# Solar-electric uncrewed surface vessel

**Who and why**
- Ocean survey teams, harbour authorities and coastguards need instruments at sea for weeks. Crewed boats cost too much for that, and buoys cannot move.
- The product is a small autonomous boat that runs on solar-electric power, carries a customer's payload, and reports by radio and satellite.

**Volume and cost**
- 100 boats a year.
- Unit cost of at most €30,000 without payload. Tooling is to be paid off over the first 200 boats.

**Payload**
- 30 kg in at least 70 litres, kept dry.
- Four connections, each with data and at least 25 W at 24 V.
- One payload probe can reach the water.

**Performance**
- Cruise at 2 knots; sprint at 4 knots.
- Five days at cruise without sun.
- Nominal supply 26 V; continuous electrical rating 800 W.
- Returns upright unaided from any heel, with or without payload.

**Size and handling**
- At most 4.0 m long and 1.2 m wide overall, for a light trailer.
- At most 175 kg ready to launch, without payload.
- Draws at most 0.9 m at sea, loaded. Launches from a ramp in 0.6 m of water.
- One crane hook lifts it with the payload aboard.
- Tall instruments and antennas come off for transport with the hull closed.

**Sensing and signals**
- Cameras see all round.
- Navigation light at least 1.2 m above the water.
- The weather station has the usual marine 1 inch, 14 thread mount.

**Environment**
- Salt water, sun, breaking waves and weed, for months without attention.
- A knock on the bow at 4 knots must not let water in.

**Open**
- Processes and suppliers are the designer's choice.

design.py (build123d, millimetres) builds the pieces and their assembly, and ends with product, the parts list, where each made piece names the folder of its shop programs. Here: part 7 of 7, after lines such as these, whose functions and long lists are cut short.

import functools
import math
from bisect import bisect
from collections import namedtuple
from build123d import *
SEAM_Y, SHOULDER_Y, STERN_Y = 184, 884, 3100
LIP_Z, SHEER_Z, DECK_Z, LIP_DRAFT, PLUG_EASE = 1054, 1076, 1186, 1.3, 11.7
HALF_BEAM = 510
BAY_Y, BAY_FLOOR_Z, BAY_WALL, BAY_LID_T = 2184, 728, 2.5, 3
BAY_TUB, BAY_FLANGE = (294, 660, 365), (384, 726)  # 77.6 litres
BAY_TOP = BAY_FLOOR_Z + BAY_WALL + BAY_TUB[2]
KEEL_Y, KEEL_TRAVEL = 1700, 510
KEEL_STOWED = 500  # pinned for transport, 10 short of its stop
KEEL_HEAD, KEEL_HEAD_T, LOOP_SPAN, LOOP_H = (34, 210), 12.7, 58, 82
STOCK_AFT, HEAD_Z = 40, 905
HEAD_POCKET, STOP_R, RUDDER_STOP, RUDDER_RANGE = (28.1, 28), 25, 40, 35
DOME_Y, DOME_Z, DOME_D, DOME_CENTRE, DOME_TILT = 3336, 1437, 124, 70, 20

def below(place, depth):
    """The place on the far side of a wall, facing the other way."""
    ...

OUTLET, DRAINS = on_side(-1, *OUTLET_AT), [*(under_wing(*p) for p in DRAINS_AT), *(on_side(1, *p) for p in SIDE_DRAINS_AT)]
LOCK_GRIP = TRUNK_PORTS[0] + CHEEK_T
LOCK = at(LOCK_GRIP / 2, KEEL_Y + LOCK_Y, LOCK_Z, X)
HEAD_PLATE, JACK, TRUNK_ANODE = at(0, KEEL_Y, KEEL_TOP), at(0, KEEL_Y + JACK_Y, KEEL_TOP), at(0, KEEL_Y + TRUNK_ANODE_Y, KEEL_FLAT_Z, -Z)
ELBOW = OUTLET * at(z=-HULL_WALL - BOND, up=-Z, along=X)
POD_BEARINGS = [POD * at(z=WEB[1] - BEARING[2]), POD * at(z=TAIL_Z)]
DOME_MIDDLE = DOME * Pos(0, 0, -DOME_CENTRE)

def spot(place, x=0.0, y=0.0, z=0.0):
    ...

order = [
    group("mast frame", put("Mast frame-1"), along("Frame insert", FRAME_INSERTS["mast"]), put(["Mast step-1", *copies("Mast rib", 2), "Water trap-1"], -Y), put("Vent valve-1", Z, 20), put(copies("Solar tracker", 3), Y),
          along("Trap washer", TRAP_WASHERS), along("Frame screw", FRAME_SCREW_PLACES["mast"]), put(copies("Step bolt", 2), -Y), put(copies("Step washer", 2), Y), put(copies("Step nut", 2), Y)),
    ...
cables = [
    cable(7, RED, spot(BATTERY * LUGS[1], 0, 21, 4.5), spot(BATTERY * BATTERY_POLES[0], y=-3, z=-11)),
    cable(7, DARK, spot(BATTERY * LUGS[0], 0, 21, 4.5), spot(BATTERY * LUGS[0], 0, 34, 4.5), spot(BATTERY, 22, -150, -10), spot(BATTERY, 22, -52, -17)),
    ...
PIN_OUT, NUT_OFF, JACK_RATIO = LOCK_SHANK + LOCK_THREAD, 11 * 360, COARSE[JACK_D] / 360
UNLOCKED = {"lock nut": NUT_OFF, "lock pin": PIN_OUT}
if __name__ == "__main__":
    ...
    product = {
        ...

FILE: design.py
        "joints": [
            {"name": "propeller", "type": "hinge", "on": "hull", "moves": "propeller", "at": list(POD_BEARINGS[1].position), "axis": [0, 1, 0]},
            {"name": "rudder", "type": "hinge", "on": "hull", "moves": "rudder", "at": [0, STERN_Y + STOCK_AFT, HEAD_Z - 50], "axis": [0, 0, 1], "range": [-RUDDER_RANGE, RUDDER_RANGE]},
            {"name": "lock pin", "type": "slide", "on": "hull", "moves": "lock pin", "at": list(LOCK.position), "axis": [1, 0, 0], "range": [0, PIN_OUT], "comes_out": True, "after": {"lock nut": NUT_OFF},
             "holds_by": ["Keel lock pin-1", "Lock cheek-1"]},  # the lock nut draws the pin's head against the cheek
            {"name": "lock nut", "type": "screw", "on": "lock pin", "moves": "lock nut", "at": list(below(LOCK, LOCK_GRIP).position), "axis": [-1, 0, 0], "pitch": 1.25, "range": [0, NUT_OFF], "comes_out": True},
            {"name": "keel", "type": "slide", "on": "hull", "moves": "keel", "at": [0, KEEL_Y, DECK_Z], "axis": [0, 0, 1], "range": [0, KEEL_TRAVEL], "after": UNLOCKED,
             "holds_by": ["Keel lock pin-1", "Keel head-1"]},
            {"name": "keel screw", "type": "hinge", "on": "keel", "moves": "keel screw", "at": list(spot(JACK, z=KEEL_HEAD_T / 2)), "axis": [0, 0, 1], "range": [0, KEEL_TRAVEL / JACK_RATIO], "after": UNLOCKED},
            {"name": "camera pan", "type": "hinge", "on": "hull", "moves": "camera yoke", "at": list(DOME_MIDDLE.position), "axis": [0, 0, 1], "range": [-180, 180]},
            {"name": "camera tilt", "type": "hinge", "on": "camera yoke", "moves": "camera head", "at": list(DOME_MIDDLE.position), "axis": [1, 0, 0], "range": [-DOME_TILT, 90 - DOME_TILT]}],
        "couples": [{"follows": "keel", "drive": "keel screw", "ratio": JACK_RATIO, "between": ["Keel guide-1", "Keel screw-1"]}],
        "stops": [{"joint": "keel", "at": 0, "between": ["Keel head-1", "Keel guide-1"]}, {"joint": "keel", "at": KEEL_TRAVEL, "between": ["Ballast bulb-1", "Lower keel guide-1"]},
                  {"joint": "lock pin", "at": 0, "between": ["Keel lock pin-1", "Lock cheek-1"]}],
        "drives": [
            {"joint": "propeller", "by": ["Motor stator-1", "Motor rotor-1"], "rated": 3.7, "peak": 5, "speed": 9000},
            {"joint": "rudder", "by": ["Servo case-1", "Servo output-1"], "rated": 6, "peak": 14, "speed": 60},
            {"joint": "camera pan", "by": ["Camera base-1", "Camera yoke-1"], "rated": 0.1, "peak": 0.2, "speed": 100},
            {"joint": "camera tilt", "by": ["Camera yoke-1", "Camera head-1"], "rated": 0.1, "peak": 0.2, "speed": 60}],
        "tools": [{"on": "Payload bay-1", "at": [0, BAY_Y, BAY_TOP - BAY_TUB[2] / 2], "payload_kg": 30}],
        "cables": cables,
        "order": order,
        "show": [
            {"move": {"propeller": 720, "rudder": RUDDER_RANGE, "camera pan": 120, "camera tilt": 40}, "seconds": 1.4},
            {"move": {"propeller": 1440, "rudder": -RUDDER_RANGE, "camera pan": -120, "camera tilt": -DOME_TILT}, "seconds": 1.8},
            {"move": {"propeller": 1800, "rudder": 0, "camera pan": 0, "camera tilt": 0, "lock nut": NUT_OFF}, "seconds": 0.8},
            {"move": {"lock pin": PIN_OUT}, "seconds": 0.3},
            {"move": {"keel screw": KEEL_STOWED / JACK_RATIO}, "seconds": 1.4},
            {"move": {"lock pin": 0}, "seconds": 0.3}],
        "spec": {"grams": 138000, "size": [3500, 2 * HALF_BEAM, None], "volts": 26, "watts": 800,
                 "flows": [{"of": "water", "bar": 0.3, "in": list(spot(ELBOW, 0, 42, 32)), "out": list(spot(OUTLET, 18, 0, 6.5))}]},
    }
